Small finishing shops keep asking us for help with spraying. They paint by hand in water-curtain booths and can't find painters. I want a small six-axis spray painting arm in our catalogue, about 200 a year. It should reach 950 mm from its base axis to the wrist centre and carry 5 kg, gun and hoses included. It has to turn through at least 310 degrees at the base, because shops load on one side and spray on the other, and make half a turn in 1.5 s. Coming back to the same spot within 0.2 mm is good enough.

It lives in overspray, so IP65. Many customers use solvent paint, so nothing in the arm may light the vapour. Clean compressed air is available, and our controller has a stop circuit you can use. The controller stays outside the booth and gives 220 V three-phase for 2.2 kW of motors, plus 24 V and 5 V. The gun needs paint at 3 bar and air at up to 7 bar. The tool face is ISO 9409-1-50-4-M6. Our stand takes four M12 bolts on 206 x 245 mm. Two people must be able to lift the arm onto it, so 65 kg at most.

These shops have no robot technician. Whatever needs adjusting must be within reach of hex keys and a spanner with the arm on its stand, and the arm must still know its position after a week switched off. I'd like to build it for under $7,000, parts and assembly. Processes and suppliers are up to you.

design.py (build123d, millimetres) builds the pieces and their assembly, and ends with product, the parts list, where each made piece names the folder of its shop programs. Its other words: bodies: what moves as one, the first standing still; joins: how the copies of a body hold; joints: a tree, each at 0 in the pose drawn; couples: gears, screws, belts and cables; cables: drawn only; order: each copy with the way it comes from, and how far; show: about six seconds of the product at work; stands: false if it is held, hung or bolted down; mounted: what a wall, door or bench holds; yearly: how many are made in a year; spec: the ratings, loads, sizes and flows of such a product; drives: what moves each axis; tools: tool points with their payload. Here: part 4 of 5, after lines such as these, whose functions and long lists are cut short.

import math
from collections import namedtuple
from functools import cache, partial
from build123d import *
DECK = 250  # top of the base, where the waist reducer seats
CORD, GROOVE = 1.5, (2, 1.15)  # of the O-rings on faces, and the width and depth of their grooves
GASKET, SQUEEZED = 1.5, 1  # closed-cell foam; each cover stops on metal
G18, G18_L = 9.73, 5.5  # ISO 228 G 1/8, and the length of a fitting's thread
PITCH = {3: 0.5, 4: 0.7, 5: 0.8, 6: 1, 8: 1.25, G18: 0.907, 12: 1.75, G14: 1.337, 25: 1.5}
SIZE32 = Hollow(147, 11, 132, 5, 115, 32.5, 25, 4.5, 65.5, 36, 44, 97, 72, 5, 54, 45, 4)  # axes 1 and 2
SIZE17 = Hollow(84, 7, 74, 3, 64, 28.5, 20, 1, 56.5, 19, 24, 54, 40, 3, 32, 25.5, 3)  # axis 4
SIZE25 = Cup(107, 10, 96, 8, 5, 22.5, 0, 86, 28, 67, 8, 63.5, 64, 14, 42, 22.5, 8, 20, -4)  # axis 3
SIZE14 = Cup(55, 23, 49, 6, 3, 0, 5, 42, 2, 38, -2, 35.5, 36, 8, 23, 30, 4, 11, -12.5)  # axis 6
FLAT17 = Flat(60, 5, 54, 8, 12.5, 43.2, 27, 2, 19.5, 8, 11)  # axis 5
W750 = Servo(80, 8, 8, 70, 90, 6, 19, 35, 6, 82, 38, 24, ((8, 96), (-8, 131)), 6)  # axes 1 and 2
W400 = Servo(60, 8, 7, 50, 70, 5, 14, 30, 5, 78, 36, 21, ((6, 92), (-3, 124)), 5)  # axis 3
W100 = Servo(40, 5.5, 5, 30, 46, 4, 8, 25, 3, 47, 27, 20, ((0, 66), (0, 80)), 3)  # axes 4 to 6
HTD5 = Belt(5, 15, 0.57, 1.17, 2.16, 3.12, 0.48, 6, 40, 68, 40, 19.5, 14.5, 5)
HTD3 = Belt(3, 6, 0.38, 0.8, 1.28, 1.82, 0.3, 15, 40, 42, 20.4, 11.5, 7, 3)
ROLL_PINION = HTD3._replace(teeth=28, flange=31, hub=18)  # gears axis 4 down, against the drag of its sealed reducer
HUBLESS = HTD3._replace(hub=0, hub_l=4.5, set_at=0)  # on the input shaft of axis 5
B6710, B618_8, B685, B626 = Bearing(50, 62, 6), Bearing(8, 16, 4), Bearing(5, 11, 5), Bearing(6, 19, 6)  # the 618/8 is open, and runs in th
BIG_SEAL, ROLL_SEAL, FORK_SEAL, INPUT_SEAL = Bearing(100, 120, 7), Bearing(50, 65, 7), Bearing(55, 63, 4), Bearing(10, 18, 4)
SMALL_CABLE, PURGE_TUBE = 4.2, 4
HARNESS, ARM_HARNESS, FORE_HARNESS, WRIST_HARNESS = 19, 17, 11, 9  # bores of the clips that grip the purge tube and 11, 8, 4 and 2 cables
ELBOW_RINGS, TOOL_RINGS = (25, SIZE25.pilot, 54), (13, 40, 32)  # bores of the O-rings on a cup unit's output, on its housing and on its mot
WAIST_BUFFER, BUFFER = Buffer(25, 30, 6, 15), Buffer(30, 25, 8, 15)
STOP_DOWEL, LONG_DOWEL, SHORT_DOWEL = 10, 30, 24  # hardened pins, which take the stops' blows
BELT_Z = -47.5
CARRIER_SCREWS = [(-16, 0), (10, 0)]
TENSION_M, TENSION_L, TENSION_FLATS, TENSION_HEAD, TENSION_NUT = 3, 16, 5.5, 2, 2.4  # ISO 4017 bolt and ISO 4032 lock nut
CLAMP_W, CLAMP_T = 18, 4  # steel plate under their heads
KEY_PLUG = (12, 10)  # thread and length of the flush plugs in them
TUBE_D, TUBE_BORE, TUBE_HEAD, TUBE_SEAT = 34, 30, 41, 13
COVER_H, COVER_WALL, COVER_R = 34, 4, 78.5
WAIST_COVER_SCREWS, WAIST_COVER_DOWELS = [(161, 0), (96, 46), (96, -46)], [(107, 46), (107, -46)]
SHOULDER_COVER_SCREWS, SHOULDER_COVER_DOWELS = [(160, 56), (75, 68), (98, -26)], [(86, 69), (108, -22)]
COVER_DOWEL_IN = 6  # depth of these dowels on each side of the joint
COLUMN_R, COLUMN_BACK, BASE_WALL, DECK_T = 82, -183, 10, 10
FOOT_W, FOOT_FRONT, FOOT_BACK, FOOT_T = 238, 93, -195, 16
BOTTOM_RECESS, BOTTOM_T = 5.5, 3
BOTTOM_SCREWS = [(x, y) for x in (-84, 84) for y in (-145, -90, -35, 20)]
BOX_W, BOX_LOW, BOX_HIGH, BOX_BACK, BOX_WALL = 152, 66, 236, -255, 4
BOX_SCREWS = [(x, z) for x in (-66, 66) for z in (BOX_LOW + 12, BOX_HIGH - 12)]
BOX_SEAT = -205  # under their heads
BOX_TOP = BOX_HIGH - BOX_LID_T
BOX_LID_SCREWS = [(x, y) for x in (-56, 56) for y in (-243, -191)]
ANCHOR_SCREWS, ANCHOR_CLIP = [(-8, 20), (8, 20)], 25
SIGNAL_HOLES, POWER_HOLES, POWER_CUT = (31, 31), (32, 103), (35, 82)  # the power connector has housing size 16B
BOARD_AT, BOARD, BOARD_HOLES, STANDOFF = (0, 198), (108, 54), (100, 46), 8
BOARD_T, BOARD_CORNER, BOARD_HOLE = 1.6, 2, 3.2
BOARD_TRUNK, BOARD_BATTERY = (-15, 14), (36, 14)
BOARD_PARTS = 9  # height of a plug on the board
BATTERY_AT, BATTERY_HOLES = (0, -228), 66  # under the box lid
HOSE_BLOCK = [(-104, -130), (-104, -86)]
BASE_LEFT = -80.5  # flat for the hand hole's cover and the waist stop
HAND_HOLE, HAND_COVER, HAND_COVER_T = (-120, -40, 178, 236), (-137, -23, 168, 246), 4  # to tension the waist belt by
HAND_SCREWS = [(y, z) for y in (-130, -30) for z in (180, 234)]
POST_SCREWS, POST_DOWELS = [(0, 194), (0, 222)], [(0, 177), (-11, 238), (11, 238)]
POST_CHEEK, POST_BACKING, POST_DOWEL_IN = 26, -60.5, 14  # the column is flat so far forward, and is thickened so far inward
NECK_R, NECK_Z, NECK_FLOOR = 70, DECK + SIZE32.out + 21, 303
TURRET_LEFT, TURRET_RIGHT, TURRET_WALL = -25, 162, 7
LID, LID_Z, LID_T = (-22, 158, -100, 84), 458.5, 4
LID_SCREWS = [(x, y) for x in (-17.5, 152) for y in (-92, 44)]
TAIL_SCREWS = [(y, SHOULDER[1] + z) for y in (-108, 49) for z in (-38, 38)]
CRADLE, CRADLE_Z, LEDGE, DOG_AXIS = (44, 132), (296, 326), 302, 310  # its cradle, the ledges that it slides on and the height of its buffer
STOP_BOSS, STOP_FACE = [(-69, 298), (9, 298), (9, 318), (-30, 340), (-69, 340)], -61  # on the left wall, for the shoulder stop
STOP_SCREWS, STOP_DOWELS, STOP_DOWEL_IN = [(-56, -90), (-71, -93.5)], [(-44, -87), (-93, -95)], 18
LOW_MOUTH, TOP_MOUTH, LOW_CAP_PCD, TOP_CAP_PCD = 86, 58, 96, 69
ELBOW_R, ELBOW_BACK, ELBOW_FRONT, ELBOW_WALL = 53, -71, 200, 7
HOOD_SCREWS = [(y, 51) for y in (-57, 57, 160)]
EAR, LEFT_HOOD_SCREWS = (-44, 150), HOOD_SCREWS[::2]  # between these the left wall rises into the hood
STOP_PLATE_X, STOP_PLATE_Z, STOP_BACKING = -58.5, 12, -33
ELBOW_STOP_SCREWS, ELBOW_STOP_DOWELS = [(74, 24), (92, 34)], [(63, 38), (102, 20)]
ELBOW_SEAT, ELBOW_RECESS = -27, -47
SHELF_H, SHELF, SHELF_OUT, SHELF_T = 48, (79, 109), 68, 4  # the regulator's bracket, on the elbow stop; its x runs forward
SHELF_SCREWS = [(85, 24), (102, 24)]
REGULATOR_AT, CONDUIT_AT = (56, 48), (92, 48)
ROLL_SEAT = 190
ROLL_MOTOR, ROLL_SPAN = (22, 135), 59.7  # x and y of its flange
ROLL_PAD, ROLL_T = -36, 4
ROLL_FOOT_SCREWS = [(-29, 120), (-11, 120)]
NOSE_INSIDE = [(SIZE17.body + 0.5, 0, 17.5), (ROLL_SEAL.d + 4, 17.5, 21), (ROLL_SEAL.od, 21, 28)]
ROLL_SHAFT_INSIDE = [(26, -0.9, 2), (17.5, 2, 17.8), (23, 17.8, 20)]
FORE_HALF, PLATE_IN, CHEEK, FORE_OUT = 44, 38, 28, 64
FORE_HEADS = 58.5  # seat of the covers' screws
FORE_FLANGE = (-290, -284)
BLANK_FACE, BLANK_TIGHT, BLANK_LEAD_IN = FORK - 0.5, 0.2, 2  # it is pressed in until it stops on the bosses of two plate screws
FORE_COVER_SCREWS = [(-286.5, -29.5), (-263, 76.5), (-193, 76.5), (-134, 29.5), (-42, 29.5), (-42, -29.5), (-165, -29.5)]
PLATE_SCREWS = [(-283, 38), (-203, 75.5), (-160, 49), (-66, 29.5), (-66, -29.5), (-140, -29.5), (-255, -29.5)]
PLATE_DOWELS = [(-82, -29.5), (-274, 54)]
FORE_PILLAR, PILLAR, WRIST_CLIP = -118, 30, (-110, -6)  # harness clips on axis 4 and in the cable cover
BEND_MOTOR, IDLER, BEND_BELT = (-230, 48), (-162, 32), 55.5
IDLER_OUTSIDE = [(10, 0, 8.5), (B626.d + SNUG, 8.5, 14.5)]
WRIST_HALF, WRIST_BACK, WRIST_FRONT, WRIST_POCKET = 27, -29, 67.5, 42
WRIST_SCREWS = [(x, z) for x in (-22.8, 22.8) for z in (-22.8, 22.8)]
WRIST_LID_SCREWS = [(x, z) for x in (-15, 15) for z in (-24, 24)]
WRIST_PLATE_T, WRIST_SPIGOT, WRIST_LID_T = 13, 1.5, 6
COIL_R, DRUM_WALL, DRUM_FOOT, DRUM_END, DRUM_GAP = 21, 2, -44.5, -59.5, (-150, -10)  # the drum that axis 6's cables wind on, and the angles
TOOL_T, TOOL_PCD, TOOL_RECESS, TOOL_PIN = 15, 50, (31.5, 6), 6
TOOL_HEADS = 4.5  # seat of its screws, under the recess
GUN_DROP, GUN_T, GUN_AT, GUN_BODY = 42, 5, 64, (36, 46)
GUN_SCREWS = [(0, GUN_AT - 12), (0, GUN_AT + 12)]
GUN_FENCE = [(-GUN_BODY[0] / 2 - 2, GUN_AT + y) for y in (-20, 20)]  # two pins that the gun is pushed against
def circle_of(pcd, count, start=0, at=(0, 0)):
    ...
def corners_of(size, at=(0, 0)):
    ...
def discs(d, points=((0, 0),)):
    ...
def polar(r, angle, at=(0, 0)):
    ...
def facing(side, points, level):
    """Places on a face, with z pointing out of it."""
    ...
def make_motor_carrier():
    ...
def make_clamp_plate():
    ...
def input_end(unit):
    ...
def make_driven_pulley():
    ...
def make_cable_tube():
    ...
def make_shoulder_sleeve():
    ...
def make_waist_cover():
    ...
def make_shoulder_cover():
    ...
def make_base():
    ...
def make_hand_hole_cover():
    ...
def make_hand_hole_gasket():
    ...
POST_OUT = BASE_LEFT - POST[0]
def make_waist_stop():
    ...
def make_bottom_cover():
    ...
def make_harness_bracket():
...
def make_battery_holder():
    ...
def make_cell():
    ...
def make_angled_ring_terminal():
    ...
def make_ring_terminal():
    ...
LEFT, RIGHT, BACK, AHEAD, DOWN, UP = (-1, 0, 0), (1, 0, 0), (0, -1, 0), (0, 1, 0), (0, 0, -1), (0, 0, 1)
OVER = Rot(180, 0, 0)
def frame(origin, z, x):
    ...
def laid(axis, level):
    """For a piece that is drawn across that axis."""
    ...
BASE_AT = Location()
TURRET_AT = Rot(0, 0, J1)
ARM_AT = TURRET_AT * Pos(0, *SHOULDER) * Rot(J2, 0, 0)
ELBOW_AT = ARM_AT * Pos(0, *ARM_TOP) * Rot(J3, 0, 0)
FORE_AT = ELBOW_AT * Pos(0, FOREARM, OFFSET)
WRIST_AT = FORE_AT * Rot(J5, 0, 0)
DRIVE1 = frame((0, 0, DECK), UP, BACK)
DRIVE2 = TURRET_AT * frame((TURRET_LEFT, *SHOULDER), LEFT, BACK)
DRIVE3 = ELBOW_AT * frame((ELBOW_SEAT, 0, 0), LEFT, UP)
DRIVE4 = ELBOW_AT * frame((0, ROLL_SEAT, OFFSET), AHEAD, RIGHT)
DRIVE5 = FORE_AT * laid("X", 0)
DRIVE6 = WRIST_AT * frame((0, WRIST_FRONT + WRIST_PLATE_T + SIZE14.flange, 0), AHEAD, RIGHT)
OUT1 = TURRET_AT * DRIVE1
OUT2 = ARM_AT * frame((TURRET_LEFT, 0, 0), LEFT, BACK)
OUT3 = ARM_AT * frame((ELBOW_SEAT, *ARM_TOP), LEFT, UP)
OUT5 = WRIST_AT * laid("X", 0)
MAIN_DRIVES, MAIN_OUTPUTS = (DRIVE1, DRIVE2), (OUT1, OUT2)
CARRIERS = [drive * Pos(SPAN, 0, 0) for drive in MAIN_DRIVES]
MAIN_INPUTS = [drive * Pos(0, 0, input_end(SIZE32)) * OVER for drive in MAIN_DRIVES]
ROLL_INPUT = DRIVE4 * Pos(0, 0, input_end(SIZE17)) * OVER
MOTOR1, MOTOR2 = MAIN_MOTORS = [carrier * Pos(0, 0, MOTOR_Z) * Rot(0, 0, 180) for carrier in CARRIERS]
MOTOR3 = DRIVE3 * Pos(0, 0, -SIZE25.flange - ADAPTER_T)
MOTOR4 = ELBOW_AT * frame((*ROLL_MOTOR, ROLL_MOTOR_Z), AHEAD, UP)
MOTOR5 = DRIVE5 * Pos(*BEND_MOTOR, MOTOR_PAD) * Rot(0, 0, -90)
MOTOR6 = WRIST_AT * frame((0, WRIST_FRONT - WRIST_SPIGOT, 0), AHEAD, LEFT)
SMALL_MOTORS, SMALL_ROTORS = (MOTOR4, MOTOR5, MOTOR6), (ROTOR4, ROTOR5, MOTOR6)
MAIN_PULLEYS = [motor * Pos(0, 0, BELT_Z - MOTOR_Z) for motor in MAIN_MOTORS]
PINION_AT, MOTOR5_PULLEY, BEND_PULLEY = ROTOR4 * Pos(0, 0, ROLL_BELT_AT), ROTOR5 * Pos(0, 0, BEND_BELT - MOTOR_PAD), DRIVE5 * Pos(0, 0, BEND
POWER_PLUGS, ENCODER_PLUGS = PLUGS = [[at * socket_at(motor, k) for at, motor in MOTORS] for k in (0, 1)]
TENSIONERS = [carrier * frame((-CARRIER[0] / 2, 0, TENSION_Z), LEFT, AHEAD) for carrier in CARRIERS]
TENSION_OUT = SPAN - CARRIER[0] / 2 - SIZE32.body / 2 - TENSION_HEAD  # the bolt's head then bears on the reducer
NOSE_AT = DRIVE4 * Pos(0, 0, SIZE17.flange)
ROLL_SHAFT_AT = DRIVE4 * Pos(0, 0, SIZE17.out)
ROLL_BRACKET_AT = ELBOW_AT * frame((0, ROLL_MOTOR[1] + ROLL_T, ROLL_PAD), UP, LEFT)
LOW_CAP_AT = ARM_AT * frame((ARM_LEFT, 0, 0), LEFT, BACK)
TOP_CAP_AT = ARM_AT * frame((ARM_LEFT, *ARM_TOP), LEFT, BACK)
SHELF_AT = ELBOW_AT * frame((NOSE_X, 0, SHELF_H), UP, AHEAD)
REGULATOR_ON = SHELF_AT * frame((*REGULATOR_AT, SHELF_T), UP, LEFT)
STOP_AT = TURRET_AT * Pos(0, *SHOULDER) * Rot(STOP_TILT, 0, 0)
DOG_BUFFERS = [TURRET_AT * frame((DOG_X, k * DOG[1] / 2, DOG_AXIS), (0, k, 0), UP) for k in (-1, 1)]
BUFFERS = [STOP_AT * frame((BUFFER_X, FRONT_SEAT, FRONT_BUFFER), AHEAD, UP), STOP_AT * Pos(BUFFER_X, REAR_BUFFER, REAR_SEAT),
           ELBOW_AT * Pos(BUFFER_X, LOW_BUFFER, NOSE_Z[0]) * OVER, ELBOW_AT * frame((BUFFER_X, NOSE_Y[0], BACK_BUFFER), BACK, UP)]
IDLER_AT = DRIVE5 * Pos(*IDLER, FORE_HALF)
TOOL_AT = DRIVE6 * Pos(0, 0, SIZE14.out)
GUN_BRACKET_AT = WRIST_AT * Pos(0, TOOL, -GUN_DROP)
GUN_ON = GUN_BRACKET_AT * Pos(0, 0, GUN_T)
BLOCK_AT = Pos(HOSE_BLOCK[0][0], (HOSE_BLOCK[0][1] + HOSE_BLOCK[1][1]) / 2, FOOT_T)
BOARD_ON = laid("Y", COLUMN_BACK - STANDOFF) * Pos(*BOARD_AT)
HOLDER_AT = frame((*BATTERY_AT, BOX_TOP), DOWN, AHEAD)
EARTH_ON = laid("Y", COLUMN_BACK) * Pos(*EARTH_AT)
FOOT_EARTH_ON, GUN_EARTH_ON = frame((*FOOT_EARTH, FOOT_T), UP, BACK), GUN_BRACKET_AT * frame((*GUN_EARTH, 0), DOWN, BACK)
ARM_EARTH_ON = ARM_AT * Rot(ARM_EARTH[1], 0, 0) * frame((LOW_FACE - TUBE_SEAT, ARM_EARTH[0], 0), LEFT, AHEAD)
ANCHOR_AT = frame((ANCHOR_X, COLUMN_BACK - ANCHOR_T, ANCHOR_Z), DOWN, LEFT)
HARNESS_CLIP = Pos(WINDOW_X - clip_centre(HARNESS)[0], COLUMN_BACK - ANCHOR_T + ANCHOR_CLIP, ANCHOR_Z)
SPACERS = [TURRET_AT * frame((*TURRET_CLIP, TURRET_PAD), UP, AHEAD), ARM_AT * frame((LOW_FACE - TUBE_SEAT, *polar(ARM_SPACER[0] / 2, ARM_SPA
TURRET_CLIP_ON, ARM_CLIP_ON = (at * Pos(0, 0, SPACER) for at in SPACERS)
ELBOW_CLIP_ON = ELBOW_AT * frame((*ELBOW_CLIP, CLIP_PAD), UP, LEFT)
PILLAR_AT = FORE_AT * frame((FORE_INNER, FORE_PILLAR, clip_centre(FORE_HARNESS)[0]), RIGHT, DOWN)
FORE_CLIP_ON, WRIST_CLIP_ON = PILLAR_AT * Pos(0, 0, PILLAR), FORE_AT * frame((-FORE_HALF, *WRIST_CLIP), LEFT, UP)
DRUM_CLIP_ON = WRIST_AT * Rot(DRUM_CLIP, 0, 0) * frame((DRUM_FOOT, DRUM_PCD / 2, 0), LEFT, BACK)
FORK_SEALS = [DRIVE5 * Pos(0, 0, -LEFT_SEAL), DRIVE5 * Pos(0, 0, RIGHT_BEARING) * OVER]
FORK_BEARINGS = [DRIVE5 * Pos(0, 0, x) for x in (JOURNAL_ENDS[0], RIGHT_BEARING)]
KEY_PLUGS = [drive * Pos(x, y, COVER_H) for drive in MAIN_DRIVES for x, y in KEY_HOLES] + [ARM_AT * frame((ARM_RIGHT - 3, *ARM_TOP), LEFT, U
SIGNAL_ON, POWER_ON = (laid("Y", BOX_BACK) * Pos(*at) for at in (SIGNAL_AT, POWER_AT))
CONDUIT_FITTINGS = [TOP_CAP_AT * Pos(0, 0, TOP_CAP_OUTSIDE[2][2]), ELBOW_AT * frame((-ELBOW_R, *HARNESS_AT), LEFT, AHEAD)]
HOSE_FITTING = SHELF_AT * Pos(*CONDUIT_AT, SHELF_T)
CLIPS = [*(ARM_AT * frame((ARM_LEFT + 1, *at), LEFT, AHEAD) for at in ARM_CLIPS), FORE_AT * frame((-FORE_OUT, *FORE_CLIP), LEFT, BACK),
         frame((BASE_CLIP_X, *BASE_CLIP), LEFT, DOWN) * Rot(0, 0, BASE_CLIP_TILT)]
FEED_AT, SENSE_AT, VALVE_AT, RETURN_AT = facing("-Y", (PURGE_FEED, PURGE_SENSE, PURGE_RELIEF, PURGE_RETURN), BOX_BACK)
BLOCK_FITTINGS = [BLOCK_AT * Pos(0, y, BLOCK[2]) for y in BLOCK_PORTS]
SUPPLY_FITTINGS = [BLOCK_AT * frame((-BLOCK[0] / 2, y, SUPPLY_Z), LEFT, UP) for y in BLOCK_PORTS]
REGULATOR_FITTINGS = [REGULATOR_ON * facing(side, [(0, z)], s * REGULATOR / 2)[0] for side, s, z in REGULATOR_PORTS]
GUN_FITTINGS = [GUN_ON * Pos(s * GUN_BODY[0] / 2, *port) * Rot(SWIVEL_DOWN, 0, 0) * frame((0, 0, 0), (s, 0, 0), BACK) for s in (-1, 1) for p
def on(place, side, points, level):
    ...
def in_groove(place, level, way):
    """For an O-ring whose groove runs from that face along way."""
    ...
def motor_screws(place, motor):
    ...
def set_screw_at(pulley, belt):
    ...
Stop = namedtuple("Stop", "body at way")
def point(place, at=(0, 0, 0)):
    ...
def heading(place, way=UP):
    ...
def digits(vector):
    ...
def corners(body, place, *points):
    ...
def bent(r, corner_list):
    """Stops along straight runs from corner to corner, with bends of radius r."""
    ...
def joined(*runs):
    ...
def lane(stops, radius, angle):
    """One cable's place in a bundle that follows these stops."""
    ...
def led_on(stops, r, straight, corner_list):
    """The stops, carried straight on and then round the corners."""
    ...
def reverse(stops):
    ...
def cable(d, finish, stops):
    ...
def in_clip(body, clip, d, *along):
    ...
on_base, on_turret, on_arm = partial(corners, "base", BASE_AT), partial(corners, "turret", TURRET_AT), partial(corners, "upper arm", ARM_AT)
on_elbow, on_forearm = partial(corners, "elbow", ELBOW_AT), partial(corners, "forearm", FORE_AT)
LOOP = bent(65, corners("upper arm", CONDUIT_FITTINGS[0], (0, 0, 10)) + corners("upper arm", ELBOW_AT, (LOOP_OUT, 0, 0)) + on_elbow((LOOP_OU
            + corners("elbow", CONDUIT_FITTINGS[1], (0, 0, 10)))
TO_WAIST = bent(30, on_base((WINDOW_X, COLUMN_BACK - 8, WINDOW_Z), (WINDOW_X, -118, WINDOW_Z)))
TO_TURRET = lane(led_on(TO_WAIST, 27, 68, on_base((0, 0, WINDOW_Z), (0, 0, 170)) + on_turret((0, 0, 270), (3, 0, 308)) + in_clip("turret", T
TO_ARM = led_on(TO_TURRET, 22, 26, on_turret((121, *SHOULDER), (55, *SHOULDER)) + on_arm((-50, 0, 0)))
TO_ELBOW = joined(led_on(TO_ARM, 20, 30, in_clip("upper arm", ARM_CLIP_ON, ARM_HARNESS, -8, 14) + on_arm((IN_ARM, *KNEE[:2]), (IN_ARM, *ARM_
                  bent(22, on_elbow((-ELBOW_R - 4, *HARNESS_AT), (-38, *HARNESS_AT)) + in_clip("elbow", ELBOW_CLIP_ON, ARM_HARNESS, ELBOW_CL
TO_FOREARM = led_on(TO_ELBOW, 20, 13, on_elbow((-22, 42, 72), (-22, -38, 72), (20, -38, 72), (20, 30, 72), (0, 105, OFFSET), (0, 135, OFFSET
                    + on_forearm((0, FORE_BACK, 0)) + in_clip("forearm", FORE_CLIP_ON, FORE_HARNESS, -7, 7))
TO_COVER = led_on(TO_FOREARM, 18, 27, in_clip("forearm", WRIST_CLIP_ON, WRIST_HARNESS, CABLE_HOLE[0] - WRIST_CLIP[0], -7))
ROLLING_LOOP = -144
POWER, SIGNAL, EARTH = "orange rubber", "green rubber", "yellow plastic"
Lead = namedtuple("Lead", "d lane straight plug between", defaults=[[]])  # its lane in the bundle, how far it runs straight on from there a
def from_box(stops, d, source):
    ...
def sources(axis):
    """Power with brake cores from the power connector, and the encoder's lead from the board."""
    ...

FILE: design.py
def motor_cables(axis, trunk, body, *leads):
    for finish, lead, source, plugs_at in zip((POWER, SIGNAL), leads, sources(axis), PLUGS):
        end = corners(body, plugs_at[axis - 1], *((PLUG[0] + s, 0, PLUG[2] / 2) if axis <= 3 else (0, 0, PLUG[2] + s) for s in (lead.plug, 0)))
        yield cable(lead.d, finish, led_on(from_box(lane(trunk, *lead.lane), lead.d, source), 3.1 * lead.d, lead.straight, lead.between + end))


def round_x(body, x, centre, r, *angles):
    """Stops on a circle in the forearm, clockwise as seen from the right."""
    return [Stop(body, point(FORE_AT, (x, *polar(r, a, centre))), heading(FORE_AT, (0, *polar(1, a - 90)))) for a in angles]


def to_wrist(angle, narrow, x, on_drum):
    """angle and narrow: its lane among five and among three; x: its place in the rolling loop; on_drum: its lane in the drum's clip."""
    low = WRIST_CLIP[1] + clip_centre(WRIST_HARNESS)[0]
    loop = round_x("forearm", x, (ROLLING_LOOP, (low + COIL_R) / 2), (COIL_R - low) / 2, 270, 225, 180, 135, 90) + round_x("forearm", x, (0, 0), COIL_R, 90)
    loop += round_x("wrist", x, (0, 0), COIL_R + 3.5, 25)
    across, high = polar(2.4, on_drum, clip_centre(WRIST_HARNESS))
    return joined(lane(TO_FOREARM, 3.55, angle), lane(TO_COVER, 2.4, narrow)[len(TO_FOREARM) + 1:], loop, bent(1, corners("wrist", DRUM_CLIP_ON, (across, 6, high), (across, -6, high))))


def wrist_lines():
    """Axis 6's two cables, and the purge tube, which ends open beside its motor."""
    r, on_wrist = 3.1 * SMALL_CABLE, partial(corners, "wrist", WRIST_AT)
    leads = (Lead(SMALL_CABLE, (72, 72, -56.5, 150), 9, 8, on_wrist((-51, -15, -24), (-42, -5, -6))), Lead(SMALL_CABLE, (144, 192, -52, 30), 5, 7, on_wrist((-60, -13, -29), (-49, -11, -2))))
    for finish, lead, source, plugs_at in zip((POWER, SIGNAL), leads, sources(6), PLUGS):
        end = corners("wrist", plugs_at[5], (0, 0, PLUG[2] + lead.plug), (0, 0, PLUG[2]))
        yield cable(lead.d, finish, led_on(from_box(to_wrist(*lead.lane), lead.d, source), r, lead.straight, lead.between + end))
    tube = led_on(to_wrist(0, -48, -47.5, 270), 3.1 * PURGE_TUBE, 10, on_wrist((-43, -10, -19), (-28, -6, -14), (-24, -6, -14)))
    yield cable(PURGE_TUBE, "blue plastic", reverse(led_on(reverse(tube), r, 8, corners("base", FEED_AT, (0, 0, -INSERT - 14), (0, 0, -INSERT)))))


def cell_lead(side):
    """Long enough to lay the box lid aside."""
    return bent(6, corners("base", HOLDER_AT, (2 * side, HOLDER[1] / 2, 9), (2 * side, 52, 9), (2 * side, 52, 70), (16 + 2 * side, 52, 70))
                + corners("base", BOARD_ON, *((BOARD_BATTERY[0] + side, BOARD_BATTERY[1], z) for z in (20, BOARD_PARTS))))


def harness():
    return [
        *motor_cables(1, TO_WAIST, "base", Lead(6.5, (16.5, 10), 63, 34), Lead(4.2, (15, -14), 62, 95)),
        *motor_cables(2, TO_TURRET, "turret", Lead(6.5, (8.4, 0), 12, 12), Lead(4.2, (7.5, 72), 13, 21, on_turret((127, 2, 378)))),
        *motor_cables(3, TO_ELBOW, "elbow", Lead(5, (6.2, 36), 6, 10, on_elbow((-3, 64, 44), (28, 1, 38))), Lead(4.2, (6.3, 252), 17, 84, on_elbow((15, 23, 35), (22, 1, 36)))),
        *motor_cables(4, TO_ELBOW, "elbow", Lead(4.2, (6.3, 108), 8, 13, on_elbow((-14, 58, 65))), Lead(4.2, (6.3, 324), 11, 13, on_elbow((-8, 10, 86)))),
        *motor_cables(5, TO_FOREARM, "forearm", Lead(4.2, (3.55, 216), 37, 12, on_forearm((22, -110, -24), (1, -149, -12))), Lead(4.2, (3.55, 288), 30, 15, on_forearm((28, -108, -16), (3, -157, 12)))),
        *wrist_lines(),
        cable(6, SIGNAL, bent(18.5, corners("base", SIGNAL_ON, (0, 0, -INSERT), (0, 0, -INSERT - 21)) + corners("base", BOARD_ON, (*BOARD_TRUNK, BOARD_PARTS + 22), (*BOARD_TRUNK, BOARD_PARTS)))),
        cable(1.6, "red plastic", cell_lead(-1)), cable(1.6, "black plastic", cell_lead(1)),
        cable(3, EARTH, bent(10, corners("base", POWER_ON, (0, -33, -INSERT), (0, -33, -35)) + corners("base", EARTH_ON, (40, 0, 24), (40, 0, 2.4), (19, 0, 2.4)))),
        cable(3, EARTH, led_on(from_box(lane(TO_ARM, 7.2, 288), 3, corners("base", POWER_ON, (0, 33, -INSERT - 23), (0, 33, -INSERT))),
                               9.3, 37, corners("upper arm", ARM_EARTH_ON, (7.5, 0, 24), (7.5, 0, 13)))),
        cable(CONDUIT, "black plastic", LOOP)]


def into(body, fitting, straight):
    return corners(body, fitting, (0, 0, FITTING_H + straight), (0, 0, FITTING_H - 10))


def hoses():
    """Paint, atomising air, fan air and trigger air, with the gun's earth wire between them: from the foot, up two conduits, to the gun. The paint passes the regulator.
    Each free length serves the joints that it spans: the lower conduit the waist and the shoulder, the loops behind axis 3 the elbow, the upper conduit the roll,
    and the bight under the forearm the bend and the tool. Regulator, upper conduit and the harness's loop all turn with the elbow."""
    r, knee = 3.1 * TUBE, HOSE_FITTING * KNEE_AT
    lower = bent(65, in_clip("base", CLIPS[3], CONDUIT, 24, -60) + on_base((-225, 45, 125)) + corners("turret", BASE_AT, (-325, 280, 115))
                 + in_clip("upper arm", CLIPS[0], CONDUIT, 20, -30) + in_clip("upper arm", CLIPS[1], CONDUIT, 30, -10))
    upper = bent(65, corners("elbow", knee, (0, 0, 10), (0, 0, 70)) + on_elbow((-35, 165, 180)) + corners("forearm", ELBOW_AT, (-50, 470, 215)) + in_clip("forearm", CLIPS[2], CONDUIT, 85, -30))
    up = led_on(lower, 24, 16, corners("upper arm", ELBOW_AT, (-120, -36, -32), (-120, -36, 0)))
    down = led_on(joined(bent(23, corners("elbow", HOSE_FITTING, (-36, 0, -33), (0, 0, -33)) + corners("elbow", knee, (0, 0, 0), (0, 0, 10))), upper),
                  40, 75, on_forearm((-55, -230, -200), (-70, -60, -235)) + corners("wrist", FORE_AT, (-35, -10, -130)))
    rising, falling = ([*(lane(run, 4.4, 45 + 90 * k) for k in range(4)), run] for run in (up, down))
    # for each line: how far it runs straight on out of the bundle, and its corners
    at_foot = [(70, on_base((-120, -145, 160), (-175, -40, 200), (-205, -135, 130), (-220, -145, 80), (-170, -170, 60)) + into("base", BLOCK_FITTINGS[0], 24)),
               (50, on_base((-155, -135, 120), (-195, -35, 200), (-235, -100, 105), (-185, -180, 80)) + into("base", BLOCK_FITTINGS[1], 24)),
               (45, on_base((-170, -110, 120), (-160, -70, 90)) + into("base", BLOCK_FITTINGS[2], 24)),
               (55, on_base((-145, -120, 130), (-140, -70, 115)) + into("base", BLOCK_FITTINGS[3], 24)),
               (25, on_base((-135, -100, 55), (-125, -58, 45)) + corners("base", FOOT_EARTH_ON, (31, 0, 2.4), (19, 0, 2.4)))]
    to_conduit = [[("elbow", line[0].at - line[0].way * 25), line[0][:2]] for line in falling]
    at_elbow = [(70, on_elbow((-210, -50, 30), (-260, -5, 25), (-275, 25, 30)) + into("elbow", REGULATOR_FITTINGS[0], 20)),
                (25, on_elbow((-225, 0, 5), (-255, 35, 50)) + to_conduit[1]), (65, on_elbow((-265, -20, 25), (-220, 25, 60)) + to_conduit[2]),
                (60, on_elbow((-235, -35, 60), (-160, 35, 65)) + to_conduit[3]), (15, on_elbow((-215, -70, 40), (-205, 5, 50)) + to_conduit[4])]
    at_gun = [*((straight, corners("tool", GUN_FITTINGS[k], (SWIVEL_L + 55, 0, SWIVEL_H), (SWIVEL_L - 10, 0, SWIVEL_H))) for k, straight in ((0, 35), (1, 35), (3, 45), (2, 35))),
              (40, corners("tool", GUN_EARTH_ON, (49, 0, 2.4), (19, 0, 2.4)))]
    blue, lines = "#2f62d0 plastic", []
    for k, (d, finish) in enumerate(((TUBE, blue), (TUBE, "#4a2028 plastic"), (TUBE, "white plastic"), (TUBE, "white plastic"), (2.5, EARTH))):
        feed = led_on(reverse(led_on(reverse(rising[k]), 3.1 * d, *at_foot[k])), r, *at_elbow[k])
        if k == 0:
            lines += [cable(d, finish, feed), cable(d + 3, "black plastic", feed[-11:-3])]  # a spiral wrap guards the widest loop
            feed = bent(r, into("elbow", REGULATOR_FITTINGS[1], 21)[::-1] + on_elbow((-110, -5, 35)) + to_conduit[0])
        lines.append(cable(d, finish, led_on(joined(feed, falling[k]), r, *at_gun[k])))
    return [cable(CONDUIT, "black plastic", lower), cable(CONDUIT, "black plastic", upper), *lines]


if __name__ == "__main__":
    cap, button = make_cap_screw, make_button_screw
    housing, output, input_shaft = make_hollow_housing(SIZE32), make_hollow_output(SIZE32), make_hollow_input(SIZE32)
    driven_pulley, carrier, cable_tube, main_belt = make_driven_pulley(), make_motor_carrier(), make_cable_tube(), make_belt(HTD5, MAIN_BELT)
    stator_750, rotor_750, brake_750, encoder_750 = make_stator(W750), make_rotor(W750), make_brake(W750), make_encoder(W750)
    stator_100, rotor_100, brake_100, encoder_100 = make_stator(W100), make_rotor(W100), make_brake(W100), make_encoder(W100)
    main_pulley, main_seal, fork_seal, fork_sleeve = make_flanged_pulley(HTD5, keyed_bore(W750)), make_shaft_seal(BIG_SEAL), make_shaft_seal(FORK_SEAL), make_fork_sleeve()
    angled_plug, straight_plug, angled_encoder_plug, straight_encoder_plug = (make_plug(k, angled) for k in (0, 1) for angled in (True, False))
    standoff, spacer, dowel, terminal = make_standoff(3, 5.5, STANDOFF, 6), make_spacer(), make_dowel(4, 12), make_ring_terminal()
    harness_clip, arm_clip, small_countersunk = make_p_clip(HARNESS), make_p_clip(ARM_HARNESS), make_countersunk_screw(3, 8)
    bolt, nut = make_hexagon_bolt(TENSION_M, TENSION_L, TENSION_FLATS, TENSION_HEAD), make_nut(TENSION_M, TENSION_FLATS, TENSION_NUT)
    countersunk = make_countersunk_screw(4, 16)
    main_set_screw = make_set_screw(5, 8)
    fork_inner, fork_outer, fore_gasket = make_inner_ring(B6710), make_outer_ring(B6710), make_forearm_gasket()
    push_in, conduit_fitting, clip = make_push_in_fitting(), make_conduit_fitting(), make_p_clip(CONDUIT)
    angled_push_in, key_plug = make_angled_push_in_fitting(), make_set_screw(*KEY_PLUG)
    long_dowel, short_dowel, stop_screw = make_dowel(STOP_DOWEL, LONG_DOWEL), make_dowel(STOP_DOWEL, SHORT_DOWEL), make_countersunk_screw(8, 25)
    waist_buffer, waist_stud, buffer, stud = (make(size) for size in (WAIST_BUFFER, BUFFER) for make in (make_buffer, make_buffer_stud))
    clamp_plate, sleeve, wrist_clip = make_clamp_plate(), make_shoulder_sleeve(), make_p_clip(WRIST_HARNESS)
    assembly = Compound(children=[
        BASE_AT * make_base(),  # Base-1
        Pos(0, 0, BOTTOM_RECESS - BOTTOM_T) * make_bottom_cover(),  # Bottom cover-1
        *[p * button(4, 8) for p in facing("-Z", BOTTOM_SCREWS, BOTTOM_RECESS - BOTTOM_T)],  # Bottom cover screw
        laid("Y", COLUMN_BACK) * make_box_gasket(),  # Box gasket-1
        BASE_AT * make_rear_box(),  # Rear box-1
        *[p * cap(5, 30) for p in facing("-Y", BOX_SCREWS, BOX_SEAT)],  # Box screw
        Pos(0, 0, BOX_TOP - SQUEEZED) * make_box_lid_gasket(),  # Box lid gasket-1
        Pos(0, 0, BOX_TOP) * make_box_lid(),  # Box lid-1
        *[p * button(3, 8) for p in facing("+Z", BOX_LID_SCREWS, BOX_HIGH)],  # Box lid screw
        laid("X", BASE_LEFT + SQUEEZED - GASKET) * make_hand_hole_gasket(),  # Hand hole gasket-1
        laid("X", BASE_LEFT - HAND_COVER_T) * make_hand_hole_cover(),  # Hand hole cover-1
        *[p * button(4, 12) for p in facing("-X", HAND_SCREWS, BASE_LEFT - HAND_COVER_T)],  # Hand hole screw
        BASE_AT * make_waist_stop(),  # Waist stop-1
        *[p * cap(8, 35) for p in facing("-X", POST_SCREWS, POST_OUT)],  # Waist stop screw
        *[p * long_dowel for p in facing("-X", POST_DOWELS, BASE_LEFT + POST_DOWEL_IN) + on(STOP_AT, "-X", STOP_DOWELS, STOP_FACE + STOP_DOWEL_IN)],  # Long stop dowel
        *[p * short_dowel for p in on(TURRET_AT, "+Z", CRADLE_DOWELS, CRADLE_Z[1] - SHORT_DOWEL / 2) + on(ELBOW_AT, "+X", ELBOW_STOP_DOWELS, STOP_PLATE_X)],  # Short stop dowel
        SIGNAL_ON * make_signal_connector(),  # Signal connector-1
        *[p * cap(3, 8) for p in on(SIGNAL_ON, "+Z", corners_of(SIGNAL_HOLES), 3)],  # Signal connector screw
        POWER_ON * make_power_connector(),  # Power connector-1
        *[p * cap(4, 10) for p in on(POWER_ON, "+Z", corners_of(POWER_HOLES), 4)],  # Power connector screw
        *[p * standoff for p in on(BOARD_ON, "+Z", corners_of(BOARD_HOLES), -STANDOFF)],  # Standoff
        BOARD_ON * make_encoder_board(),  # Encoder board-1
        *[p * button(3, 6) for p in on(BOARD_ON, "+Z", corners_of(BOARD_HOLES), BOARD_T)],  # Board screw
        HOLDER_AT * make_battery_holder(),  # Battery holder-1
        *[p * button(3, 5) for p in on(HOLDER_AT, "+Z", [(0, -BATTERY_HOLES / 2), (0, BATTERY_HOLES / 2)], 2)],  # Holder screw
        HOLDER_AT * frame((0, -CELL[1] / 2, CELL[0] / 2 + 2), AHEAD, RIGHT) * make_cell(),  # Encoder cell-1
        *[p * terminal for p in (EARTH_ON, FOOT_EARTH_ON, GUN_EARTH_ON)],  # Earth terminal
        ARM_EARTH_ON * make_angled_ring_terminal(),  # Angled earth terminal-1
        *[p * Pos(0, 0, 0.8) * cap(5, 8) for p in (EARTH_ON, ARM_EARTH_ON, FOOT_EARTH_ON, GUN_EARTH_ON)],  # Earth screw
        ANCHOR_AT * make_harness_bracket(),  # Harness bracket-1
        *[p * button(4, 10) for p in on(ANCHOR_AT, "-Y", ANCHOR_SCREWS, 0)],  # Harness bracket screw
        *[p * harness_clip for p in (HARNESS_CLIP, TURRET_CLIP_ON)],  # Harness clip
        *[p * arm_clip for p in (ARM_CLIP_ON, ELBOW_CLIP_ON)],  # Arm harness clip
        FORE_CLIP_ON * make_p_clip(FORE_HARNESS),  # Forearm harness clip-1
        *[p * wrist_clip for p in (WRIST_CLIP_ON, DRUM_CLIP_ON)],  # Wrist harness clip
        *[p * spacer for p in SPACERS],  # Clip spacer
        *[p * Pos(0, 0, CLIP_T) * button(4, 14) for p in (TURRET_CLIP_ON, ARM_CLIP_ON)],  # Spacer screw
        PILLAR_AT * make_standoff(4, 7, PILLAR, 8),  # Clip pillar-1
        BLOCK_AT * make_hose_block(),  # Hose block-1
        *[p * cap(4, 35) for p in facing("+Z", HOSE_BLOCK, FOOT_T + BLOCK_HEADS)],  # Hose block screw
        *[d * housing for d in MAIN_DRIVES],  # Main reducer housing
        *[o * output for o in MAIN_OUTPUTS],  # Main reducer output
        *[d * input_shaft for d in MAIN_DRIVES],  # Main reducer input shaft
        *[p * cap(5, 20) for d in MAIN_DRIVES for p in on(d, "+Z", circle_of(SIZE32.pcd, 12), SIZE32.flange)],  # Main reducer screw
        *[p * cap(5, 20) for o in MAIN_OUTPUTS for p in on(o, "+Z", circle_of(SIZE32.out_pcd, 12), SIZE32.out + TUBE_SEAT)],  # Main output screw
        *[i * driven_pulley for i in MAIN_INPUTS],  # Driven pulley
        *[p * cap(4, 16) for i in MAIN_INPUTS for p in on(i, "+Z", circle_of(SIZE32.in_pcd, 6), 12)],  # Driven pulley screw
        *[o * Pos(0, 0, SIZE32.out + TUBE_SEAT) * cable_tube for o in MAIN_OUTPUTS],  # Cable tube
        *[c * carrier for c in CARRIERS],  # Motor carrier
        *[c * clamp_plate for c in CARRIERS],  # Clamp plate
        *[p * cap(6, 25) for c in CARRIERS for p in on(c, "+Z", CARRIER_SCREWS, CLAMP_T)],  # Carrier screw
        *[t * Pos(0, 0, TENSION_OUT) * bolt for t in TENSIONERS],  # Tension bolt
        *[t * nut for t in TENSIONERS],  # Tension nut
        *[m * stator_750 for m in MAIN_MOTORS],  # Main motor stator
        *[m * rotor_750 for m in MAIN_MOTORS],  # Main motor rotor
        *[m * brake_750 for m in MAIN_MOTORS],  # Main motor brake
        *[m * encoder_750 for m in MAIN_MOTORS],  # Main motor encoder
        *[p * cap(6, 16) for m in MAIN_MOTORS for p in motor_screws(m, W750)],  # Main motor screw
        *[p * main_pulley for p in MAIN_PULLEYS],  # Main motor pulley
        *[set_screw_at(p, HTD5) * main_set_screw for p in MAIN_PULLEYS],  # Main set screw
        *[d * Pos(0, 0, BELT_Z) * main_belt for d in MAIN_DRIVES],  # Main belt
        *[d * Pos(0, 0, SIZE32.out) * main_seal for d in MAIN_DRIVES],  # Main seal
        *[p * angled_plug for p in POWER_PLUGS[:3]],  # Angled plug
        *[p * angled_encoder_plug for p in ENCODER_PLUGS[:3]],  # Angled encoder plug
        DRIVE1 * make_waist_cover(),  # Waist cover-1
        DRIVE2 * make_shoulder_cover(),  # Shoulder cover-1
        *[p * cap(4, 40) for d, at in zip(MAIN_DRIVES, (WAIST_COVER_SCREWS, SHOULDER_COVER_SCREWS)) for p in on(d, "+Z", at, COVER_H - 4.5)],  # Drive cover screw
        *[p * key_plug for p in KEY_PLUGS],  # Key hole plug
        *[p * dowel for d, at in zip(MAIN_DRIVES, (WAIST_COVER_DOWELS, SHOULDER_COVER_DOWELS)) for p in on(d, "+Z", at, -COVER_DOWEL_IN)],  # Cover dowel
        OUT1 * Pos(0, 0, SIZE32.out) * sleeve,  # Waist sleeve-1
        TURRET_AT * Pos(0, 0, DECK + SIZE32.out) * make_waist_shaft(),  # Waist shaft-1
        TURRET_AT * make_turret(),  # Turret-1
        *[p * cap(6, 16) for p in on(TURRET_AT, "+Z", NECK_SCREWS, NECK_FLOOR)],  # Turret screw
        TURRET_AT * Pos(*NECK_PIN, NECK_Z - 10) * make_dowel(6, 16),  # Turret dowel-1
        TURRET_AT * make_stop_cradle(),  # Stop cradle-1
        *[p * cap(6, 35) for p in on(TURRET_AT, "-Z", CRADLE_SCREWS, CRADLE_HEADS)],  # Cradle screw
        TURRET_AT * make_stop_dog(),  # Stop dog-1

        *[p * waist_buffer for p in DOG_BUFFERS],  # Waist buffer
        *[p * waist_stud for p in DOG_BUFFERS],  # Waist buffer stud
        STOP_AT * make_shoulder_stop(),  # Shoulder stop-1
        *[p * cap(8, 50) for p in on(STOP_AT, "-X", STOP_SCREWS, STOP_OUT)],  # Shoulder stop screw
        *[p * buffer for p in BUFFERS],  # Stop buffer
        *[p * stud for p in BUFFERS],  # Stop buffer stud
        TURRET_AT * laid("Z", LID_Z) * make_lid_gasket(),  # Lid gasket-1
        TURRET_AT * laid("Z", LID_Z + SQUEEZED) * make_turret_lid(),  # Turret lid-1
        *[p * button(4, 10) for p in on(TURRET_AT, "+Z", LID_SCREWS, LID_Z + SQUEEZED + LID_T)],  # Lid screw
        TURRET_AT * laid("X", TURRET_RIGHT) * make_shoulder_gasket(),  # Shoulder gasket-1
        TURRET_AT * make_shoulder_motor_cover(),  # Shoulder motor cover-1
        *[p * button(4, 12) for p in on(TURRET_AT, "+X", TAIL_SCREWS, TAIL_RIM + EAR_T) + on(ELBOW_AT, "+X", CAN_SCREWS, CAN_RIM + EAR_T)],  # Motor cover screw
        ARM_AT * make_upper_arm(),  # Upper arm-1
        OUT2 * Pos(0, 0, SIZE32.out) * sleeve,  # Shoulder sleeve-1
        LOW_CAP_AT * make_shoulder_cap(),  # Shoulder cap-1
        *[p * button(4, 10) for p in on(LOW_CAP_AT, "+Z", circle_of(LOW_CAP_PCD, 4), 3)],  # Shoulder cap screw
        TOP_CAP_AT * make_elbow_cap(),  # Elbow cap-1
        SHELF_AT * make_regulator_bracket(),  # Regulator bracket-1
        *[p * cap(5, 10) for p in on(SHELF_AT, "+Y", SHELF_SCREWS, SHELF_T)],  # Regulator bracket screw
        *[p * button(4, 10) for p in on(TOP_CAP_AT, "+Z", circle_of(TOP_CAP_PCD, 4, 45), 3)],  # Elbow cap screw
        REGULATOR_ON * make_paint_regulator(),  # Paint regulator-1
        SHELF_AT * Pos(*REGULATOR_AT) * OVER * make_nut(12, 18, 6),  # Regulator nut-1
        *[p * conduit_fitting for p in CONDUIT_FITTINGS],  # Conduit fitting
        HOSE_FITTING * make_angled_conduit_fitting(),  # Angled conduit fitting-1
        SHELF_AT * Pos(*CONDUIT_AT) * OVER * make_nut(25, 30, 4),  # Conduit nut-1
        *[p * clip for p in CLIPS],  # Conduit clip
        *[p * Pos(0, 0, CLIP_T) * button(4, 8) for p in (*CLIPS, HARNESS_CLIP, ELBOW_CLIP_ON, FORE_CLIP_ON, WRIST_CLIP_ON)],  # Clip screw
        *[p * push_in for p in (*BLOCK_FITTINGS, *REGULATOR_FITTINGS, SENSE_AT, *SUPPLY_FITTINGS)],  # Push-in fitting
        FEED_AT * make_purge_feed_fitting(),  # Purge feed fitting-1
        RETURN_AT * make_purge_return_fitting(),  # Purge return fitting-1
        VALVE_AT * make_purge_valve(),  # Purge valve-1
        *[p * angled_push_in for p in GUN_FITTINGS],  # Angled push-in fitting
        ELBOW_AT * make_elbow_housing(),  # Elbow housing-1
        ELBOW_AT * make_elbow_stop(),  # Elbow stop-1
        *[p * stop_screw for p in on(ELBOW_AT, "-X", ELBOW_STOP_SCREWS, STOP_PLATE_X + 0.24)],  # Elbow stop screw
        in_groove(OUT3, SIZE25.out, 1) * make_o_ring(ELBOW_RINGS[0]),  # Elbow output O-ring-1
        in_groove(DRIVE3, -SIZE25.flange, -1) * make_o_ring(ELBOW_RINGS[1]),  # Elbow housing O-ring-1
        in_groove(MOTOR3, 0, 1) * make_o_ring(ELBOW_RINGS[2]),  # Elbow motor O-ring-1
        DRIVE3 * make_cup_housing(SIZE25),  # Elbow reducer housing-1
        OUT3 * make_cup_output(SIZE25),  # Elbow reducer output-1
        DRIVE3 * make_wave_generator(SIZE25, W400),  # Elbow wave generator-1
        DRIVE3 * Pos(0, 0, SIZE25.shaft_end + 3) * cap(5, 12),  # Elbow end screw-1
        DRIVE3 * Pos(0, 0, -SIZE25.flange) * OVER * make_elbow_motor_flange(),  # Elbow motor flange-1
        *[p * cap(5, 40) for p in on(DRIVE3, "+Z", circle_of(SIZE25.pcd, SIZE25.n, SIZE25.start), ELBOW_SEAT - ELBOW_RECESS)],  # Elbow reducer screw
        *[p * cap(8, 16) for p in on(OUT3, "+Z", circle_of(SIZE25.out_pcd, SIZE25.n, SIZE25.out_start), ELBOW_SEAT - TOP_HEADS)],  # Elbow output screw
        MOTOR3 * make_stator(W400),  # Elbow motor stator-1
        MOTOR3 * make_rotor(W400),  # Elbow motor rotor-1
        MOTOR3 * make_brake(W400),  # Elbow motor brake-1
        MOTOR3 * make_encoder(W400),  # Elbow motor encoder-1
        *[p * cap(5, 16) for p in motor_screws(MOTOR3, W400)],  # Elbow motor screw
        ELBOW_AT * laid("X", ELBOW_R) * make_elbow_gasket(),  # Elbow gasket-1
        ELBOW_AT * make_elbow_motor_cover(),  # Elbow motor cover-1
        ELBOW_AT * make_elbow_hood(),  # Elbow hood-1
        *[p * button(4, 12) for p in on(ELBOW_AT, "-X", LEFT_HOOD_SCREWS, -ELBOW_R) + on(ELBOW_AT, "+X", HOOD_SCREWS, ELBOW_R)],  # Hood screw
        *[m * stator_100 for m in SMALL_MOTORS],  # Wrist motor stator
        *[m * rotor_100 for m in SMALL_ROTORS],  # Wrist motor rotor
        *[m * brake_100 for m in SMALL_MOTORS],  # Wrist motor brake
        *[m * encoder_100 for m in SMALL_MOTORS],  # Wrist motor encoder
        *[p * straight_plug for p in POWER_PLUGS[3:]],  # Straight plug
        *[p * straight_encoder_plug for p in ENCODER_PLUGS[3:]],  # Straight encoder plug
        PINION_AT * make_flanged_pulley(ROLL_PINION, keyed_bore(W100)),  # Roll motor pulley-1
        MOTOR5_PULLEY * make_flanged_pulley(HTD3, keyed_bore(W100)),  # Wrist motor pulley-1
        set_screw_at(PINION_AT, ROLL_PINION) * make_set_screw(3, 4),  # Roll set screw-1
        set_screw_at(MOTOR5_PULLEY, HTD3) * make_set_screw(3, 5),  # Wrist set screw-1
        ROLL_BRACKET_AT * make_roll_motor_bracket(),  # Roll motor bracket-1
        *[p * cap(4, 12) for p in on(ELBOW_AT, "+Z", ROLL_FOOT_SCREWS, ROLL_PAD + ROLL_T)],  # Roll bracket screw
        *[p * cap(4, 10) for p in motor_screws(MOTOR4, W100)],  # Roll motor screw
        DRIVE4 * Pos(0, 0, ROLL_MOTOR[1] + ROLL_BELT_AT - ROLL_SEAT) * make_belt(HTD3, ROLL_BELT),  # Roll belt-1
        DRIVE4 * make_hollow_housing(SIZE17),  # Roll reducer housing-1
        DRIVE4 * make_hollow_output(SIZE17),  # Roll reducer output-1
        DRIVE4 * make_hollow_input(SIZE17),  # Roll reducer input shaft-1
        ROLL_INPUT * make_roll_pulley(),  # Roll pulley-1
        *[p * cap(3, 12) for p in on(ROLL_INPUT, "+Z", circle_of(SIZE17.in_pcd, 6), 8)],  # Roll pulley screw
        NOSE_AT * make_roll_bearing_ring(),  # Roll bearing ring-1
        *[p * cap(3, 35) for p in on(NOSE_AT, "+Z", circle_of(SIZE17.pcd, 12), 21)],  # Roll reducer screw
        NOSE_AT * Pos(0, 0, NOSE_INSIDE[2][1]) * make_shaft_seal(ROLL_SEAL),  # Roll seal-1
        ROLL_SHAFT_AT * make_roll_shaft(),  # Roll shaft-1
        ROLL_SHAFT_AT * Pos(0, 0, ROLL_SHAFT_INSIDE[2][1]) * make_roll_tube(),  # Roll tube-1
        FORE_AT * make_forearm(),  # Forearm-1
        *[p * cap(3, 30) for p in on(FORE_AT, "+Y", circle_of(SIZE17.out_pcd, 12), FORE_FLANGE[1])],  # Forearm screw
        FORE_AT * frame((0, BLANK_FACE, 0), AHEAD, RIGHT) * make_blanking_plug(),  # Blanking plug-1
        FORE_AT * make_side_plate(),  # Side plate-1
        *[p * dowel for p in on(FORE_AT, "+X", PLATE_DOWELS, PLATE_IN - 6.5)],  # Plate dowel
        *[p * countersunk for p in on(FORE_AT, "+X", PLATE_SCREWS, FORE_HALF - 0.12)],  # Plate screw
        *[p * cap(4, 12) for p in motor_screws(MOTOR5, W100)],  # Bend motor screw
        DRIVE5 * Pos(0, 0, BEND_BELT) * make_belt(HTD3, WRIST_BELT),  # Bend belt-1
        IDLER_AT * make_idler_post(),  # Idler post-1
        IDLER_AT * Pos(0, 0, PLATE_IN - FORE_HALF) * OVER * cap(3, 20),  # Idler screw-1
        IDLER_AT * Pos(0, 0, IDLER_OUTSIDE[1][1]) * make_inner_ring(B626),  # Idler inner ring-1
        IDLER_AT * Pos(0, 0, IDLER_OUTSIDE[1][1]) * make_outer_ring(B626),  # Idler outer ring-1
        DRIVE5 * make_bend_input_shaft(),  # Bend input shaft-1
        BEND_PULLEY * make_flanged_pulley(HUBLESS, discs(B618_8.d)),  # Bend pulley-1
        set_screw_at(BEND_PULLEY, HUBLESS) * make_set_screw(3, 10),  # Bend set screw-1
        DRIVE5 * make_input_housing(),  # Input housing-1
        DRIVE5 * Pos(0, 0, INPUT_SEAL_AT) * make_shaft_seal(INPUT_SEAL),  # Input seal-1
        DRIVE5 * Pos(0, 0, INPUT_BEARING) * make_outer_ring(B618_8),  # Input bearing outer ring-1
        DRIVE5 * Pos(0, 0, INPUT_BEARING) * make_inner_ring(B618_8),  # Input bearing inner ring-1
        DRIVE5 * Pos(0, 0, RETAINER_GROOVE[1]) * make_retaining_ring(),  # Input retaining ring-1
        DRIVE5 * Pos(0, 0, PILOT_BEARING) * make_outer_ring(B685),  # Pilot bearing outer ring-1
        DRIVE5 * Pos(0, 0, PILOT_BEARING) * make_inner_ring(B685),  # Pilot bearing inner ring-1
        DRIVE5 * Pos(0, 0, PILOT_BEARING + B685.width - 0.1) * make_wave_spring(),  # Input spring-1
        DRIVE5 * Pos(0, 0, sum(INPUT_GROOVE[1:]) / 2) * make_o_ring(*INPUT_RING),  # Input O-ring-1
        DRIVE5 * make_circular_spline(),  # Bend circular spline-1
        OUT5 * make_flexspline(),  # Bend flexspline-1
        DRIVE5 * make_flat_wave_generator(),  # Bend wave generator-1
        *[p * small_countersunk for p in on(DRIVE5, "+Z", SPLINE_HOLDERS, FORE_HALF - 0.09)],  # Spline holding screw
        *[p * cap(3, 12) for p in on(DRIVE5, "+Z", HOUSING_SCREWS, HOUSING_FACE)],  # Spline screw
        *[p * cap(4, 8) for p in on(OUT5, "+Z", circle_of(FLAT17.boss_pcd, FLAT17.boss_n), WRIST_HALF + FLAT17.boss_l)],  # Flexspline screw
        *[p * fork_outer for p in FORK_BEARINGS],  # Fork bearing outer ring
        *[p * fork_inner for p in FORK_BEARINGS],  # Fork bearing inner ring
        *[p * fork_seal for p in FORK_SEALS],  # Fork seal
        *[OUT5 * Pos(0, 0, x) * fork_sleeve for x in (-LEFT_SEAL, WRIST_RIGHT)],  # Fork sleeve
        OUT5 * Pos(0, 0, -LEFT_BEARING) * make_fork_shim(),  # Fork shim-1
        *[FORE_AT * laid("X", x) * fore_gasket for x in (-FORE_HALF - GASKET, FORE_HALF)],  # Forearm gasket
        FORE_AT * Pos(-FORE_HALF - SQUEEZED, 0, 0) * make_cable_cover(),  # Cable cover-1
        FORE_AT * Pos(FORE_HALF + SQUEEZED, 0, 0) * make_belt_cover(),  # Belt cover-1
        *[p * cap(3, 20) for side, s in (("-X", -1), ("+X", 1)) for p in on(FORE_AT, side, FORE_COVER_SCREWS, s * FORE_HEADS)],  # Forearm cover screw
        WRIST_AT * make_wrist_body(),  # Wrist body-1
        WRIST_AT * laid("Y", WRIST_BACK) * make_wrist_lid(),  # Wrist lid-1
        *[p * button(3, 12) for p in on(WRIST_AT, "-Y", WRIST_LID_SCREWS, WRIST_BACK - WRIST_LID_T)],  # Wrist lid screw
        WRIST_AT * make_cable_drum(),  # Cable drum-1
        *[p * button(4, 16) for p in (DRUM_CLIP_ON * Pos(0, 0, CLIP_T), *on(WRIST_AT, "-X", DRUM_SCREWS[1:], DRUM_FOOT))],  # Drum screw
        WRIST_AT * frame((0, WRIST_FRONT, 0), AHEAD, RIGHT) * make_wrist_motor_flange(),  # Wrist motor flange-1
        *[p * cap(3, 20) for p in on(WRIST_AT, "+Y", WRIST_SCREWS, WRIST_FRONT + WRIST_PLATE_T)],  # Wrist flange screw
        *[p * cap(4, 12) for p in motor_screws(MOTOR6, W100)],  # Tool motor screw
        DRIVE6 * make_cup_housing(SIZE14),  # Tool reducer housing-1
        DRIVE6 * make_cup_output(SIZE14),  # Tool reducer output-1
        DRIVE6 * Rot(0, 0, 180) * make_wave_generator(SIZE14, W100),  # Tool wave generator-1
        DRIVE6 * Pos(0, 0, SIZE14.shaft_end + 3) * cap(3, 12),  # Tool end screw-1
        *[p * cap(3, 25) for p in on(DRIVE6, "+Z", circle_of(SIZE14.pcd, SIZE14.n), -SIZE14.sunk)],  # Tool reducer screw
        in_groove(TOOL_AT, 0, 1) * make_o_ring(TOOL_RINGS[0]),  # Tool output O-ring-1
        in_groove(DRIVE6, -SIZE14.flange, -1) * make_o_ring(TOOL_RINGS[1]),  # Tool housing O-ring-1
        in_groove(MOTOR6, 0, 1) * make_o_ring(TOOL_RINGS[2]),  # Tool motor O-ring-1
        TOOL_AT * make_tool_flange(),  # Tool flange-1
        *[p * cap(4, 10) for p in on(TOOL_AT, "+Z", circle_of(SIZE14.out_pcd, SIZE14.n, SIZE14.out_start), TOOL_HEADS)],  # Tool flange screw
        GUN_BRACKET_AT * make_gun_bracket(),  # Gun bracket-1
        TOOL_AT * Pos(0, 0, TOOL_T) * make_gun_spigot(),  # Gun spigot-1
        on(GUN_BRACKET_AT, "-Y", [GUN_PIN], GUN_T)[0] * make_dowel(TOOL_PIN, 10),  # Clocking pin-1
        *[p * dowel for p in on(GUN_BRACKET_AT, "+Z", GUN_FENCE, 0)],  # Fence pin
        *[p * cap(6, 12) for p in on(GUN_BRACKET_AT, "+Y", GUN_FLANGE_SCREWS, GUN_T)],  # Gun bracket screw
        GUN_ON * make_spray_gun(),  # Spray gun-1
        *[p * cap(5, 12) for p in on(GUN_BRACKET_AT, "-Z", GUN_SCREWS, 0)],  # Gun screw
    ])


# ================================================================ product
RED = "#e0241c paint"
CAST, PLATE, SHEET = "aluminium A356", "aluminium 6061-T6", "aluminium 5052-H32"


def copies(name, last=1, first=1):
    return [f"{name}-{k}" for k in range(first, last + 1)]


def one(number, *names):
    return [f"{name}-{number}" for name in names]


def share(number, name, count):
    """The copies that belong to that one of several equal joints."""
    return copies(name, number * count, (number - 1) * count + 1)


def threads(d, places, length, male=False):
    """From each place, against its z."""
    return [{"male": male, "d": d, "pitch": PITCH[d], "from": digits(p.position), "to": digits(point(p, (0, 0, -length)))} for p in places]


def made(material, finish, *names):
    return {name: {"folder": name.lower().replace(" ", "_"), "material": material, "finish": finish} for name in names}


def standard(size, *names, finish="blackened steel"):
    return {name: {"bought": size, "finish": finish} for name in names}


def bought(sold_as, material, finish, grams, **more):
    return {"bought": sold_as, "material": material, "finish": finish, "grams": grams, **more}


def servo(name, sold_as, motor, grams):
    return {f"{name} stator": bought(sold_as, "aluminium", "black paint", round(0.5 * grams)),
            f"{name} rotor": bought(sold_as, "steel", "bright steel", round(0.22 * grams), threads=threads(motor.end_m, [Pos(0, 0, motor.shaft_l)], END_THREAD)),
            f"{name} brake": bought(sold_as, "steel", "black paint", round(0.23 * grams)),
            f"{name} encoder": bought(sold_as, "PBT-GF30", "dark grey plastic", round(0.05 * grams))}


def hollow_unit(name, sold_as, unit, grams):
    return {f"{name} housing": bought(sold_as, "alloy steel", "grey steel", grams[0]),
            f"{name} output": bought(sold_as, "bearing steel", "bright steel", grams[1], threads=threads(unit.out_m, facing("+Z", circle_of(unit.out_pcd, 12), unit.out), 1.5 * unit.out_m)),
            f"{name} input shaft": bought(sold_as, "alloy steel", "bright steel", grams[2], threads=threads(unit.in_m, facing("-Z", circle_of(unit.in_pcd, 6), input_end(unit)), 4.5))}


def cup_unit(name, sold_as, unit, grams):
    screws = facing("+Z", circle_of(unit.out_pcd, unit.n, unit.out_start), unit.out)
    return {f"{name} reducer housing": bought(sold_as, "alloy steel", "grey steel", grams[0]),
            f"{name} reducer output": bought(sold_as, "alloy steel", "bright steel", grams[1], threads=threads(unit.out_m, screws, 1.5 * unit.out_m)),
            f"{name} wave generator": bought(sold_as, "bearing steel", "bright steel", grams[2])}


def rings(name, sold_as, grams=None):
    return {f"{name} {ring} ring": bought(sold_as, "bearing steel", "ground steel", round(part * grams)) if grams else {"bought": sold_as} for ring, part in (("outer", 0.6), ("inner", 0.4))}


def belt_piece(belt, circles, grams):
    length = belt_length(belt, circles)
    return bought(f"timing belt round-tooth {belt.pitch} mm, {belt.width} wide, endless, {length} long, {length // belt.pitch} teeth", "rubber", "black rubber", grams, flexible=True)


def pulley_piece(belt, bore, grams, clear):
    """clear: from the axis to the end of its set screw's thread."""
    return bought(f"timing pulley HTD {belt.pitch}M, {belt.teeth} teeth, {belt.width} mm belt, {bore}", "aluminium 6061", "aluminium", grams,
                  threads=threads(belt.set_m, [set_screw_at(BASE_AT, belt)], set_screw_top(belt) - clear))


def p_clip(d, grams):
    return bought(f"P-clip {d} mm, band 12 wide, rubber-lined steel, M4", "zinc steel", "zinc steel", grams)


def shaft_seal(seal, grams):
    return bought(f"rotary shaft seal {seal.d} x {seal.od} x {seal.width}, type A, fkm", "rubber", "black rubber", grams)


def buffer_unit(name, size, grams):
    sold_as = f"stop buffer {size.d} x {size.length}, polyurethane 90 Shore A, stud M{size.m} x {size.stud}"
    return {name: bought(sold_as, "polyurethane rubber, 90 Shore A", "black rubber", grams[0]),
            f"{name} stud": bought(sold_as, "zinc steel", "zinc steel", grams[1], threads=threads(size.m, [BASE_AT], size.stud, True))}


def hardened_dowel(length, grams):
    return bought(f"hardened dowel pin {STOP_DOWEL} m6 x {length}, steel, ISO 8734", "hardened steel, 60 HRC", "ground steel", grams)


def o_rings(names, bores, cord=CORD):
    return {f"{name} O-ring": {"bought": f"ORING {bore}x{cord}", "finish": "black rubber"} for name, bore in zip(names, bores)}


def ports(*places):
    return threads(G18, places, 6.5)


FLAT_SET = "strain wave reducer, short cup component set 17, 80 to 1, 15 N m"
PIECES = {
    **made(CAST, RED, "Base", "Rear box", "Waist cover", "Turret", "Shoulder cover", "Shoulder motor cover", "Upper arm", "Elbow housing", "Elbow hood", "Elbow motor cover", "Forearm"),
    **made(PLATE, RED, "Shoulder cap", "Elbow cap", "Roll bearing ring", "Side plate", "Belt cover", "Cable cover", "Wrist body", "Wrist motor flange"),
    **made(PLATE, "aluminium", "Motor carrier", "Driven pulley", "Roll pulley", "Elbow motor flange", "Input housing"),
    **made(SHEET, RED, "Turret lid", "Wrist lid", "Box lid", "Hand hole cover"),
    **made(SHEET, "aluminium", "Gun bracket", "Regulator bracket"),
    **made("steel DC01", RED, "Bottom cover"),
    **made("mild steel S235", "zinc steel", "Roll motor bracket", "Harness bracket", "Clamp plate"),
    **made("steel C45", RED, "Waist shaft", "Stop cradle"),
    **made("alloy steel 42CrMo4", RED, "Waist stop"),
    **made("alloy steel 42CrMo4", "blackened steel", "Stop dog", "Shoulder stop", "Elbow stop"),
    **made("steel C45", "ground steel", "Shoulder sleeve", "Fork sleeve", "Bend input shaft"),
    "Waist sleeve": {"folder": "shoulder_sleeve", "material": "steel C45", "finish": "ground steel"},
    **made("steel C45", "blackened steel", "Roll shaft", "Idler post"),
    **made("stainless steel 303", "stainless steel", "Tool flange", "Gun spigot"),
    **made(PLATE, "anodised aluminium", "Cable tube"),
    **made("acetal (POM)", "white plastic", "Roll tube"),
    **made("PA12", "white plastic", "Cable drum"),
    **made("foam", "black rubber", "Box gasket", "Lid gasket", "Shoulder gasket", "Elbow gasket", "Forearm gasket", "Box lid gasket", "Hand hole gasket"),
    **made("FR4", "green plastic", "Encoder board"),
    **servo("Main motor", "AC servo motor 750 W, 220 V, 2.39 N m, 80 frame, 24 V brake, absolute encoder", W750, 2900),
    **servo("Elbow motor", "AC servo motor 400 W, 220 V, 1.27 N m, 60 frame, 24 V brake, absolute encoder, shaft seal", W400, 1700),
    **servo("Wrist motor", "AC servo motor 100 W, 220 V, 0.32 N m, 40 frame, 24 V brake, absolute encoder, shaft seal", W100, 620),
    **hollow_unit("Main reducer", "strain wave reducer, hollow unit 32, high-torque series, 100 to 1, 178 N m, bore 36, output spigot 97 h7 x 4", SIZE32, (3060, 900, 400)),
    **hollow_unit("Roll reducer", "strain wave reducer, hollow unit 17, 80 to 1, 22 N m, bore 19", SIZE17, (680, 200, 120)),
    **cup_unit("Elbow", "strain wave reducer, cup unit 25 with output bearing, high-torque series, 80 to 1, 82 N m", SIZE25, (1000, 350, 150)),
    **cup_unit("Tool", "strain wave reducer, cup unit 14 with output bearing, 80 to 1, 7.8 N m", SIZE14, (220, 65, 45)),
    "Bend circular spline": bought(FLAT_SET, "cast iron", "grey steel", 48, threads=threads(3, facing("+Z", SPLINE_SCREWS, SPLINE_SEAT), FLAT17.width)),
    "Bend flexspline": bought(FLAT_SET, "alloy steel", "bright steel", 17),
    "Bend wave generator": bought(FLAT_SET, "bearing steel", "bright steel", 40),
